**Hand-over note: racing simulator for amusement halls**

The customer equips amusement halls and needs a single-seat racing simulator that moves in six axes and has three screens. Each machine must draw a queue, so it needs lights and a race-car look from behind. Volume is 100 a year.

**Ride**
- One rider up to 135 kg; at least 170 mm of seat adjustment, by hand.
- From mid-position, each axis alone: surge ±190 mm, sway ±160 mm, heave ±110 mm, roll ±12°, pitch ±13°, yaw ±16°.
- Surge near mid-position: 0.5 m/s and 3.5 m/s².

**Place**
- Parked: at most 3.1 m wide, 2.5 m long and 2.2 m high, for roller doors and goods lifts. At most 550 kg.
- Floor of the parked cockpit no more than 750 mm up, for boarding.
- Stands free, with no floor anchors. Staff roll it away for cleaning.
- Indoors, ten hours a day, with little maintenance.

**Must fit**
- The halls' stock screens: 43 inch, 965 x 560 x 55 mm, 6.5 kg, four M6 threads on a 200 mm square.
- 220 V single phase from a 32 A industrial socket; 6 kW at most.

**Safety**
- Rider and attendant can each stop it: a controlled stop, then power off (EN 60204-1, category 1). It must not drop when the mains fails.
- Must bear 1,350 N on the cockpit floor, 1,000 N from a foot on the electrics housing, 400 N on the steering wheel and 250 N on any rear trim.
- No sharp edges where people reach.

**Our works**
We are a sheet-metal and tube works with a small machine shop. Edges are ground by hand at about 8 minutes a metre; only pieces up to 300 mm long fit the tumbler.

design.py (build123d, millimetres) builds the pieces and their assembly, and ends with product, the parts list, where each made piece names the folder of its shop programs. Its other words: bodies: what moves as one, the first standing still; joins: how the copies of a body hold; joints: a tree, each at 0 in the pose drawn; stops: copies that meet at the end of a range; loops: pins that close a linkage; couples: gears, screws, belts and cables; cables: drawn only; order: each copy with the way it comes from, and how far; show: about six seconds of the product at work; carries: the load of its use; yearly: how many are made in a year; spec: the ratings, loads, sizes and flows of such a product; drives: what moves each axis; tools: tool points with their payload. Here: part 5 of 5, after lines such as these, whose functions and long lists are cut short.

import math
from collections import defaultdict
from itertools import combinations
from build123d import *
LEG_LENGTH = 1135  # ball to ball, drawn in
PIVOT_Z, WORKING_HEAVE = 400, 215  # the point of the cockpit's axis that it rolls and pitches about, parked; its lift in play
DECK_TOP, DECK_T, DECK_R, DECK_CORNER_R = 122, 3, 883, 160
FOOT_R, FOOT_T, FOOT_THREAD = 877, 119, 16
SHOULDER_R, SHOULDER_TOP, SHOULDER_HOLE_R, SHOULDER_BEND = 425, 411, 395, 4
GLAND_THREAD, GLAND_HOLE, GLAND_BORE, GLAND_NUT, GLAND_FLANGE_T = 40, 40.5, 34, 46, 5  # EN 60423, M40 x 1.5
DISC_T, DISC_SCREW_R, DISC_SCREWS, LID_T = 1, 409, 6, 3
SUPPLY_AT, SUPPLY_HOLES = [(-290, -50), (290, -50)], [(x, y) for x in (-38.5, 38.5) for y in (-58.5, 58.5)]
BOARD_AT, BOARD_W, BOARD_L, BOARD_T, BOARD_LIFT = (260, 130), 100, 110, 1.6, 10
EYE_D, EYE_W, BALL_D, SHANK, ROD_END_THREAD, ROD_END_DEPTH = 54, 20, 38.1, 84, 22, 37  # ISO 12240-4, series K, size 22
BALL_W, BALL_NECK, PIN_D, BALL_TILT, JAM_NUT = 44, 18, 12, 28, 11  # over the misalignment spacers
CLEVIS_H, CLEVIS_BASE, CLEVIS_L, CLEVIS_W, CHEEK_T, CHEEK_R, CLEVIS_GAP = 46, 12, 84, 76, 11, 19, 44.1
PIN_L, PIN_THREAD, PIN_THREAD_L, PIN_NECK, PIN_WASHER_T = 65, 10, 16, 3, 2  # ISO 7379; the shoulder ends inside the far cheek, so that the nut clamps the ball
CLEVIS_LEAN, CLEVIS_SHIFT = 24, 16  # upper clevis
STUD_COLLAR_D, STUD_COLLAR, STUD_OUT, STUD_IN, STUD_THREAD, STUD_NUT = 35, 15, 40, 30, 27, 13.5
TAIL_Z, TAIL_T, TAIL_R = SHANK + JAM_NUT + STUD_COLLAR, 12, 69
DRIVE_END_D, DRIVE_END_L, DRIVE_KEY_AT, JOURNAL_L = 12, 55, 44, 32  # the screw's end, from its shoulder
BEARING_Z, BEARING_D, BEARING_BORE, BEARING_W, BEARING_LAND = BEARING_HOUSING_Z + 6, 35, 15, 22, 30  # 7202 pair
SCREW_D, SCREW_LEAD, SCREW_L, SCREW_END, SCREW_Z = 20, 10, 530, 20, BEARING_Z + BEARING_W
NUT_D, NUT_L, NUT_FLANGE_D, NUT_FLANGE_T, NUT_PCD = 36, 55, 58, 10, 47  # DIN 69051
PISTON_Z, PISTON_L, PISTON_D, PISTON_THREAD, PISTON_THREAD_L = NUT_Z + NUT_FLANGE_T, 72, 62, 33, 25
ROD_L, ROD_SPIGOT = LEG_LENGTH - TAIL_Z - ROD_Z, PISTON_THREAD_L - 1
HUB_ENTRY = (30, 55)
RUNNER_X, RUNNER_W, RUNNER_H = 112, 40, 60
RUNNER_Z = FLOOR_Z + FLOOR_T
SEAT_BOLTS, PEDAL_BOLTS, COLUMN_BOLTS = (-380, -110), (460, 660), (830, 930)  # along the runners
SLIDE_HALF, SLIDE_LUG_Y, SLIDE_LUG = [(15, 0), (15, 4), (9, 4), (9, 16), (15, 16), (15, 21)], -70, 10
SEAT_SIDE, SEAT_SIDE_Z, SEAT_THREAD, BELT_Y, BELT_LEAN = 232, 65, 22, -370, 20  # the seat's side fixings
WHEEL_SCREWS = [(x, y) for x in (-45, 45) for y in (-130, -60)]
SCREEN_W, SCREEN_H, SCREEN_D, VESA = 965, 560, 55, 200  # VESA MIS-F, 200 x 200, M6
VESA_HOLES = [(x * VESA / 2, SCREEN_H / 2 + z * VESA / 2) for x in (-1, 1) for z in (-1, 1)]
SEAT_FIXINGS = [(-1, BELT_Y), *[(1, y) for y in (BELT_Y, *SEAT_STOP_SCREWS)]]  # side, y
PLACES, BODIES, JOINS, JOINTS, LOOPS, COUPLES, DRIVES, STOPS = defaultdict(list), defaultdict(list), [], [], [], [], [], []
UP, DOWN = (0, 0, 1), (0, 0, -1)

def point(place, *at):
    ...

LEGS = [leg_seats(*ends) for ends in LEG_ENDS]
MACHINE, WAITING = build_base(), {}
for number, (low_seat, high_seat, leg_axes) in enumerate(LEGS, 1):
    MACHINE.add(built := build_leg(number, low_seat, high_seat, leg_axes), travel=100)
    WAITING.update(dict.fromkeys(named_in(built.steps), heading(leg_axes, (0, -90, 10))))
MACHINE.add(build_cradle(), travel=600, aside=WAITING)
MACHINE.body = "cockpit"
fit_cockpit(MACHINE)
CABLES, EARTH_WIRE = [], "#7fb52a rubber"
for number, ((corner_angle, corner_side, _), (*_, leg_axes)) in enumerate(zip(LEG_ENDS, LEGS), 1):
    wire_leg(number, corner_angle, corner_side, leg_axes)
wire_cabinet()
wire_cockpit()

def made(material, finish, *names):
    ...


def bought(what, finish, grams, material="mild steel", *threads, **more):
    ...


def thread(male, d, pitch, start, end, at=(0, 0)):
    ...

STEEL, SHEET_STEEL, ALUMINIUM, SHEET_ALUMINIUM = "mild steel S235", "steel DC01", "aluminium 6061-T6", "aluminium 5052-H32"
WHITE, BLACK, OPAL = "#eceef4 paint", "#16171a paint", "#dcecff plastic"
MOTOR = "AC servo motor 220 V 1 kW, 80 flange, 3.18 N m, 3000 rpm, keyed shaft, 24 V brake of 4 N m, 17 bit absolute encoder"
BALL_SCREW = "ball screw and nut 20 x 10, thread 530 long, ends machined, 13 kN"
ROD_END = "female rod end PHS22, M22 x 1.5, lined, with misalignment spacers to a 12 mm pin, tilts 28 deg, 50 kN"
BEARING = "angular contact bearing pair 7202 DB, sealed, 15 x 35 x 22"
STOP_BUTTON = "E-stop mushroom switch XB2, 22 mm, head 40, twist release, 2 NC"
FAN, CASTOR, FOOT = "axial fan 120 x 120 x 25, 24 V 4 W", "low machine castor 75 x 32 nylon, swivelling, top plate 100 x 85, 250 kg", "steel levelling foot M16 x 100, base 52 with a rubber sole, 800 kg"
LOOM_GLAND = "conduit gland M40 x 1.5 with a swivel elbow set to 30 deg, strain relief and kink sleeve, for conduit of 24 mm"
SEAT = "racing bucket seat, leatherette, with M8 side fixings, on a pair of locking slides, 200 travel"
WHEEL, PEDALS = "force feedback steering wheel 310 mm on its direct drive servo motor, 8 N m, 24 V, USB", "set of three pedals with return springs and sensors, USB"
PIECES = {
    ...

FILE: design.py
    **made("acrylic", OPAL, "Diffuser", "Pod lens", "Lens", "Lower tile", "Upper tile", "Crown lens", "Visor lens"),
    **made("acrylic", "#eceef4 plastic", "Light strip", "Centre plate", "Brow plate", "Cheek plate", "Jaw plate", "Chin plate", "Flank", "Flank overlay", "Flank hem"),
    "Dark tile": made("acrylic", "black plastic", "Upper tile")["Upper tile"],
    **made("acetal (POM)", "black plastic", "Rib"),
    **made("acetal (POM)", "white plastic", "Guide key", "Steady bush"),
    **made(ALUMINIUM, BLACK, "Tail plate"),
    **made(ALUMINIUM, "black anodised aluminium", "Coupling housing", "Bearing housing", "Front cap", "Barrel"),
    **made(ALUMINIUM, "aluminium", "Piston", "Bearing retainer"),
    **made(STEEL, "zinc steel", "Pillar"),
    **made("steel C45", "zinc steel", "End stud"),
    **made("steel C45", "chrome", "Rod"),
    **made("cast steel", "blackened steel", "Lower clevis", "Upper clevis"),
    "Exhaust": {**made(ALUMINIUM, "aluminium", "Exhaust")["Exhaust"], "inside": BLACK},
    **made("FR4", "green plastic", "Motion board"),
    **made(STEEL, WHITE, "Loom bracket"),
    **made(STEEL, BLACK, "Stop bracket"),
    **made(SHEET_STEEL, WHITE, "Column cleat"),
    **made("acrylic", OPAL, "Screen bezel"),
    **{name: {"bought": f"{norm} {name.split()[-1]}", "finish": "blackened steel"} for kind, norm in (("Cap screw", "ISO4762"), ("Button screw", "ISO7380")) for name in PLACES if name.startswith(kind)},
    "Trim screw": {"bought": "TAPPING 3.5x9.5", "finish": "blackened steel"},
    "Long trim screw": {"bought": "TAPPING 3.5x22"},
    "Fan screw": {"bought": "TAPPING 5.5x13"},
    "Set screw": {"bought": "ISO4026 M5x20"},
    "Jam nut": bought("thin nut DIN 439 M22 x 1.5", "zinc steel", 45, "mild steel", thread(False, ROD_END_THREAD, 1.5, 0, JAM_NUT)),
    "Stud nut": bought("thin nut DIN 439 M27 x 1.5", "zinc steel", 90, "mild steel", thread(False, STUD_THREAD, 1.5, 0, STUD_NUT)),
    "Wide washer": bought("heavy washer DIN 7349, 6.4 x 17 x 3", "zinc steel", 5),
    "Drive key": bought("parallel key DIN 6885 A 4 x 4 x 16", "bright steel", 2, "steel C45"),
    "Shoulder screw": bought("shoulder screw 12 x 65, M10, ISO 7379, 12.9", "blackened steel", 80, "alloy steel 12.9", thread(True, PIN_THREAD, 1.5, -PIN_NECK, -PIN_THREAD_L)),
    "Washer M10": {"bought": "ISO7089 M10", "finish": "blackened steel"},
    "Lock nut M10": {"bought": "ISO7040 M10", "finish": "blackened steel"},
    "Lock nut M6": {"bought": "ISO7040 M6"},
    "Lock nut M4": {"bought": "ISO10511 M4"},
    "Magnet": {"bought": "MAGNET 10x3"},
    "Servo motor": bought(MOTOR, "black paint", 2300, "aluminium"),
    "Servo motor rotor": bought(MOTOR, "bright steel", 900),
    "Ball screw": bought(BALL_SCREW, "bright steel", 1315, "bearing steel", thread(True, SCREW_D, SCREW_LEAD, 0, SCREW_L), thread(True, BEARING_BORE, 1, -JOURNAL_L, -BEARING_W + 1)),
    "Ball nut": bought(BALL_SCREW, "grey steel", 360, "bearing steel", thread(False, SCREW_D, SCREW_LEAD, 0, NUT_L)),
    "Screw bearing outer": bought(BEARING, "bright steel", 60, "bearing steel"),
    "Screw bearing inner": bought(BEARING, "bright steel", 35, "bearing steel"),
    "Lock nut": bought("bearing lock nut KM2, M15 x 1, self-locking", "bright steel", 14, "mild steel", thread(False, BEARING_BORE, 1, 0, 8)),
    "Coupling": bought("backlash-free jaw coupling 40 x 50 with a clamp and a keyway in each hub, bores 19 and 12, 17 N m", "aluminium", 130, "aluminium"),
    "Circlip": bought("external circlip DIN 471 15 x 1", "blackened steel", 1, "spring steel", flexible=True),
    "Rod bush": bought("wrapped composite bush 35 x 39 x 20", "tin-plated steel", 35),
    "Wiper": bought("rod wiper 35 x 45 x 7, polyurethane", "blue plastic", 5, "rubber"),
    "Wear band": bought("PTFE guide tape 12 x 2.4", "brown plastic", 12, "PTFE"),
    "Lower buffer": bought("polyurethane buffer ring 26 x 36 x 15", "orange plastic", 9, "rubber"),
    "Upper buffer": bought("polyurethane buffer ring 37 x 55 x 10", "orange plastic", 15, "rubber"),
    "Limit switch": bought("magnetic cylinder switch 10 to 30 V, PNP, NC, for a T-slot, with its clamp screw", "black plastic", 8, "PA6"),
    "Rod end": bought(ROD_END, "zinc steel", 370, "zinc steel", thread(False, ROD_END_THREAD, 1.5, -SHANK, ROD_END_DEPTH - SHANK)),
    "Rod end ball": bought(ROD_END, "chrome", 230, "bearing steel"),
    "Light band": bought("flexible opal LED band 12 V 1 W, self-adhesive", OPAL, 35, "silicone"),
    "Leg light": bought("LED strip 12 V 2 W, 250 long, self-adhesive", OPAL, 10, "silicone"),
    "Floor light": bought("LED strip 12 V 7 W, 1000 long, self-adhesive", OPAL, 40, "silicone"),
    "Lens light": bought("LED module 12 V 0.5 W, 40 x 16, with an adhesive rim round its lit face", OPAL, 4, "PC"),
    "Top light": bought("side-emitting LED strip 12 V 12 W, 1220 long, self-adhesive", OPAL, 45, "silicone"),
    "Levelling foot": bought(FOOT, "zinc steel", 420, "mild steel", thread(True, FOOT_THREAD, 2, 29, DECK_TOP + 10)),
    "Nut M16": {"bought": "ISO4032 M16"},
    "Castor": bought(CASTOR, "zinc steel", 550),
    "Castor wheel": bought(CASTOR, "#8c2a22 plastic", 200, "PA6"),
    "Fan": bought(FAN, "black plastic", 100, "PBT-GF30"),
    "Fan rotor": bought(FAN, "dark grey plastic", 70, "PBT-GF30"),
    "Stop button": bought(STOP_BUTTON, "black plastic", 42, "PA6", thread(True, 22, 1.5, -13, -0.5)),
    "Stop button head": bought(STOP_BUTTON, "red plastic", 14, "PA6"),
    "Stop button nut": bought("fixing ring M22 x 1.5", "grey plastic", 4, "PA6", thread(False, 22, 1.5, 0, 6)),
    "Start button": bought("metal reset switch GQ19, 19 mm, momentary, flush, 5 A", "stainless steel", 25, "stainless steel 304", thread(True, 19, 1, -16, 0)),
    "Start button nut": bought("panel nut M19 x 1", "nickel", 4, "brass", thread(False, 19, 1, 0, 3)),
    "Cord gland": bought("cable gland M20 x 1.5, cable 7 to 13 mm, nylon", "light grey plastic", 13, "PA6", thread(True, 20, 1.5, -9, 0)),
    "Cord gland nut": bought("gland lock nut M20 x 1.5, nylon", "light grey plastic", 2, "PA6", thread(False, 20, 1.5, 0, 6)),
    "USB socket": bought("USB A panel socket with lead", "black plastic", 20, "PVC", *[thread(False, 3, 0.5, 0, -7, (0, y)) for y in (-14, 14)]),
    "Loom flange": bought(LOOM_GLAND, "nickel", 90, "brass", thread(True, GLAND_THREAD, 1.5, -10, 0)),
    "Loom boot": bought(LOOM_GLAND, "black plastic", 45, "PA6"),
    "Loom nut": bought("gland lock nut M40 x 1.5, brass", "nickel", 19, "brass", thread(False, GLAND_THREAD, 1.5, 0, 5)),
    "Hub gland": bought("conduit gland M40 x 1.5 with a 90 deg swivel elbow, for conduit of 24 mm", "black plastic", 70, "PA6", thread(True, GLAND_THREAD, 1.5, -9, 0)),
    "Loom clamp": bought("pipe clamp DIN 3015-1, group 3, soft, for conduit of 24 mm", "black plastic", 30, "PA6"),
    "Arm plug": bought("tube end plug or cap, plug for tube 60 x 60 x 2-3", "black plastic", 19, "polyethylene"),
    "Post plug": bought("ribbed end plug for round tube 28 x 3-5", "black plastic", 4, "polyethylene"),
    "Column grommet": bought("rubber cable ring for a 24 mm hole in 1.2 mm sheet", "black rubber", 2, "rubber"),
    "Lid grommet": bought("rubber cable ring for a 10 mm hole in 3 mm sheet", "black rubber", 0.5, "rubber"),
    "Fin grommet": bought("rubber cable ring for a 40 mm hole in 1.5 mm sheet", "black rubber", 7, "rubber"),
    "Floor grommet": bought("rubber cable ring for a 40 mm hole in 3 mm sheet", "black rubber", 7, "rubber"),
    "Deck grommet": bought("rubber cable ring for a 24 mm hole in 3 mm sheet", "black rubber", 2, "rubber"),
    "Ring grommet": bought("push-in rubber cable bush for a 16 mm hole in 8 mm plate", "black rubber", 2, "rubber"),
    "Pod grommet": bought("rubber cable ring for a 10 mm hole in 1.2 mm sheet", "black rubber", 0.4, "rubber"),
    "Cable clamp": bought("split rubber cable clamp for cables of 10, 8 and 6 mm", "black rubber", 18, "rubber"),
    "Earth stud": {"bought": "STUD M6x12", "finish": WHITE},
    "Long earth stud": {"bought": "STUD M6x20"},
    "Tray stud": {"bought": "STUD M6x30"},
    "Nut M6": {"bought": "ISO4032 M6"},
    "Mains plug": bought("industrial plug IEC 60309, 230 V 32 A, 2P+E", "blue plastic", 230, "PA6"),
    "Cockpit hub": bought("closed outlet box 230 V with three-way DisplayPort splitter, USB hub, 12 V 2 A supply, 24 V wheel supply on an input of its own and 2 x 10 W USB amplifier", "black paint", 1300, "aluminium",
                          thread(False, GLAND_THREAD, 1.5, 0, 12, HUB_ENTRY)),
    "Breaker rail": bought("top hat rail 35 x 7.5 x 174, EN 60715", "zinc steel", 60),
    "Tray rail": bought("top hat rail 35 x 7.5 x 304, EN 60715", "zinc steel", 105),
    "Buffer rail": bought("top hat rail 35 x 7.5 x 114, EN 60715", "zinc steel", 40),
    "Buffer module": bought("capacitor buffer module 24 V, 20 A for 0.35 s, with a contact that opens while it buffers, and rail clip", "aluminium", 1060, "aluminium"),
    "Breaker": bought("residual current breaker with overload trip, 2 pole, 230 V 32 A, 30 mA, with rail clip", "light grey plastic", 330, "PA6"),
    "Contactor": bought("contactor 3 pole 230 V 40 A, coil 24 V, with mirror contact and rail clip", "light grey plastic", 300, "PA6"),
    "Safety relay": bought("safety relay 24 V, two channels, manual reset, two instant and four contacts delayed 0.5 s, with rail clip", "yellow plastic", 300, "PA6"),
    "Terminal row": bought("distribution terminal block L, N, PE, 230 V 40 A, with four ways fused at 6.3 A and rail clip", "grey plastic", 180, "PA6"),
    "Drive fuses": bought("fuse block 230 V, six ways fused at 12.5 A and one at 3.15 A, with N and PE, and rail clip", "grey plastic", 230, "PA6"),
    "Mains filter": bought("mains filter 230 V 32 A", "zinc steel", 450),
    "Supply 24 V": bought("switch-mode power supply 24 V, 6.5 A, 150 W, LRS series", "aluminium", 480, "aluminium", *[thread(False, 3, 0.5, 0, 3, p) for p in SUPPLY_HOLES]),
    "Supply 12 V": bought("switch-mode power supply 12 V, 150 W, LRS series", "aluminium", 480, "aluminium", *[thread(False, 3, 0.5, 0, 3, p) for p in SUPPLY_HOLES]),
    "Servo drive": bought("AC servo amplifier 220 V 1 kW, 7.6 A, 23 A peak, CANopen, 24 V logic, with two-channel safe torque off, limit and quick stop inputs, ready contact, braking resistor and brake output", "dark grey plastic", 1100, "PC-ABS V0"),
    "Computer": bought("industrial game computer 230 V 450 W, 16 GB, graphics card with DisplayPort 1.4 for three screens", "black paint", 6000),
    "Earth tag": bought("ring terminal M6, 6 mm2", "tin", 3, "copper"),
    "Standoff": bought("hexagon standoff M3 x 10, male and female", "brass", 2, "brass", thread(True, 3, 0.5, -6, 0), thread(False, 3, 0.5, 3, BOARD_LIFT)),
    "Tray spacer": bought("aluminium spacer 6.4 x 14 x 12", "aluminium", 4, "aluminium"),
    "Screen": bought("43 inch LCD screen 230 V 70 W, VESA 200", "#141a38 plastic", 6500, "ABS",
                     *[{"male": False, "d": 6, "pitch": 1, "from": [x, SCREEN_D, z], "to": [x, SCREEN_D - 14, z]} for x, z in VESA_HOLES]),
    "Seat": bought(SEAT, "#1b1d24 leather", 10200, "leather",
                   *[{"male": False, "d": 8, "pitch": 1.25, "from": [s * SEAT_SIDE, y, SEAT_SIDE_Z], "to": [s * (SEAT_SIDE - SEAT_THREAD), y, SEAT_SIDE_Z]} for s, y in SEAT_FIXINGS]),
    "Seat rail": bought(SEAT, "black paint", 800, "mild steel", *[thread(False, 8, 1.25, 0, SLIDE_HALF[-1][1], (0, y)) for y in SEAT_BOLTS]),
    "Lap belt": bought("two-point lap belt with buckle and steel anchors", "black fabric", 600, "PA6"),
    "Wheel base": bought(WHEEL, "black paint", 3800, "aluminium", *[thread(False, 6, 1, 0, 14, p) for p in WHEEL_SCREWS]),
    "Steering wheel": bought(WHEEL, "black rubber", 1900, "aluminium"),
    "Pedal base": bought(PEDALS, "black paint", 3200, "aluminium", *[thread(False, 8, 1.25, 0, 14, (s * RUNNER_X, y)) for s in (-1, 1) for y in PEDAL_BOLTS]),
    "Pedal": bought(PEDALS, "aluminium", 350, "aluminium"),
    "Speaker": bought("boxed speaker 4 ohm 10 W with LED light, 12 V", "#9fc4ff plastic", 300, "ABS"),
}
PIECES["Piston"]["threads"] = [thread(False, PISTON_THREAD, 1.5, PISTON_L - PISTON_THREAD_L, PISTON_L)]
PIECES["Rod"]["threads"] = [thread(True, PISTON_THREAD, 1.5, -ROD_SPIGOT, -3), thread(False, STUD_THREAD, 1.5, ROD_L - STUD_IN - 3, ROD_L)]
PIECES["End stud"]["threads"] = [thread(True, STUD_THREAD, 1.5, -STUD_IN, -3), thread(True, ROD_END_THREAD, 1.5, STUD_COLLAR + 3, STUD_COLLAR + STUD_OUT)]
PIECES["Tail plate"]["threads"] = [thread(False, STUD_THREAD, 1.5, 0, TAIL_T)]


def legs_for(surge=0, sway=0, heave=WORKING_HEAVE, roll=0, pitch=0, yaw=0):
    """The six strokes that bring the cockpit to a pose."""
    move = Pos(sway, surge, PIVOT_Z + heave) * Rot(pitch, roll, yaw) * Pos(0, 0, -PIVOT_Z)
    return {f"leg {n}": round((point(move * high, 0, CLEVIS_SHIFT, CLEVIS_H) - axes.position).length - LEG_LENGTH) for n, (low, high, axes) in enumerate(LEGS, 1)}


product = {
    "name": "Six-axis triple-screen racing simulator",
    "yearly": 100,
    "pieces": PIECES,
    "bodies": dict(BODIES),
    "joins": JOINS,
    "joints": JOINTS,
    "loops": LOOPS,
    "couples": COUPLES,
    "stops": STOPS,
    # From the working height the strokes give surge 215, sway 185, heave 125, roll 14, pitch 15 or yaw 18 each way. The motion board keeps to these
    #   and to 4 m/s2, scales a mixed pose down until every leg is within its stroke of 0 to 350, and slows each leg at 3 m/s2 toward either end.
    # The machine stands free, so its limits depend on the pose. At each set point the board works out the moments of base, legs, cockpit and a rider
    #   of 135 kg, seat right back, about each line between two feet. It scales all six accelerations down together until what overturns is two thirds
    #   of what restores at most, and the six speeds until the same holds in a stop. For surge alone that leaves 4 m/s2 and 0.6 m/s at the working
    #   pose, 3.2 m/s2 and 0.5 m/s at surge -215, and 2.4 m/s2 and 0.39 m/s with pitch 15 as well.
    "drives": DRIVES,
    "tools": [{"on": "Seat-1", "at": [0, -380, 1050], "payload_kg": 135}],
    "carries": [{"on": ["Seat-1"], "newtons": 1350}],
    # 230 V 32 A, 4 mm2: plug > cord > breaker > filter > terminal row > two contactors in series > drive fuses: 12.5 A and 1 mm2 to each drive
    #   (7.6 A, 23 A peak to its motor), and 3.15 A through the loom to the steering wheel's 24 V supply in the hub.
    #   The terminal row's four fuses of 6.3 A feed both supplies, the computer and, through the loom, the screens and the amplifier.
    #   The earth core runs in every mains and motor cable, so each leg is earthed at its motor. Tray, deck, lid, panel, cradle and screen frame
    #   have a stud each, on bare metal, and a wire of 4 mm2 to it.
    # 24 V 6.5 A, with the buffer module across it: safety relay, contactor coils, two fans, the drives' logic (0.25 A each) and, through the third
    #   pole of both contactors, their brake outputs (0.5 A each); from the relay's supply terminals, by its four-core cable to the motion board's J4
    #   and a fuse of 0.5 A, the twelve limit switches (0.2 A). The module carries these 5.6 A for 1.2 s. The board joins the 0 V of both supplies.
    # 12 V 12.5 A: motion board and through it each leg's lights (0.7 A a leg); top and floor lights.
    #   The hub's own 12 V 2 A feeds its splitter, the three tail lights and the lights of both speakers.
    # Motor and brake n: drive n, by the 10 mm cable (4 x 1 and 2 x 0.5 mm2). Encoder n: drive n, by the 8 mm cable.
    # Home and end switch n: by the 6 mm cable to the motion board's J5 to J10, and from that plug to the limit inputs of drive n, which latches
    #   and opens its ready contact. Drives: CANopen from the motion board, which has USB, behind a TVS array, to the computer.
    # Every stop is the same ramp. One 24 V stop line runs through the safety relay's instant contact, the buffer module's contact and all six ready
    #   contacts to all six quick stop inputs. When it opens, each drive, without the board, slows from its own speed to rest in 0.16 s, so that the
    #   cockpit keeps its path: 3.1 m/s2 and 42 mm at most along a leg. Only then does it close its brake. In a mains cut the drives run the ramp
    #   on their DC links, while the buffer module holds their logic up and the brakes open.
    # Stop buttons at the panel and the seat: in series on both channels of the safety relay, a stop of category 1. It opens the stop line and tells
    #   the motion board. After 0.5 s, whatever the drives do, its delayed contacts open both safe torque off lines, which run with the stop line and
    #   the 24 V from drive to drive, and drop both contactors: the six drives and the steering wheel lose their power, and the brakes close.
    #   The start button resets it through both mirror contacts.
    # Loom, a corrugated conduit of 19 mm bore, filled to 43 %: five-core cable of 1 mm2 for mains, switched mains and earth (8.5 mm), a second earth
    #   (5), one optical DisplayPort lead for all three screens (4.5), USB with the sound (4) and the stop loop (4). The two data leads, whose heads are
    #   12 x 7, are drawn in first; the others are made off afterwards. From the hub: screens, wheel, pedals, stop button, speakers and tail lights.
    "cables": CABLES,
    "order": MACHINE.steps,
    "show": [
        {"light": True, "move": legs_for(), "seconds": 1.2},
        {"move": {**legs_for(surge=100, pitch=11), "throttle": 12}, "seconds": 0.9},
        {"move": {**legs_for(sway=-100, roll=9, yaw=7), "steering": 70}, "seconds": 1},
        {"move": {**legs_for(sway=100, roll=-9, yaw=-7), "steering": -70}, "seconds": 1.2},
        {"move": {**legs_for(surge=-100, pitch=-11), "steering": 0, "throttle": 0, "brake": 12}, "seconds": 0.9},
        {"move": {**legs_for(heave=0), "brake": 0}, "seconds": 1.2},
    ],
    "spec": {
        "grams": 490000,
        "volts": 220,
        "watts": 6000,
        "loads": [
            {"on": "Floor-1", "newtons": 1350, "way": DOWN, "at": [260, 50, RUNNER_Z]},
            {"on": "Lid plate-1", "newtons": 1000, "way": DOWN, "at": [0, 0, SHOULDER_TOP + LID_T]},
            {"on": "Steering wheel-1", "newtons": 400, "way": DOWN},
            {"on": "Wing-1", "newtons": 250, "way": DOWN},
            {"on": "Flank-1", "newtons": 250, "way": [0, 1, 0]},
        ],
    },
}
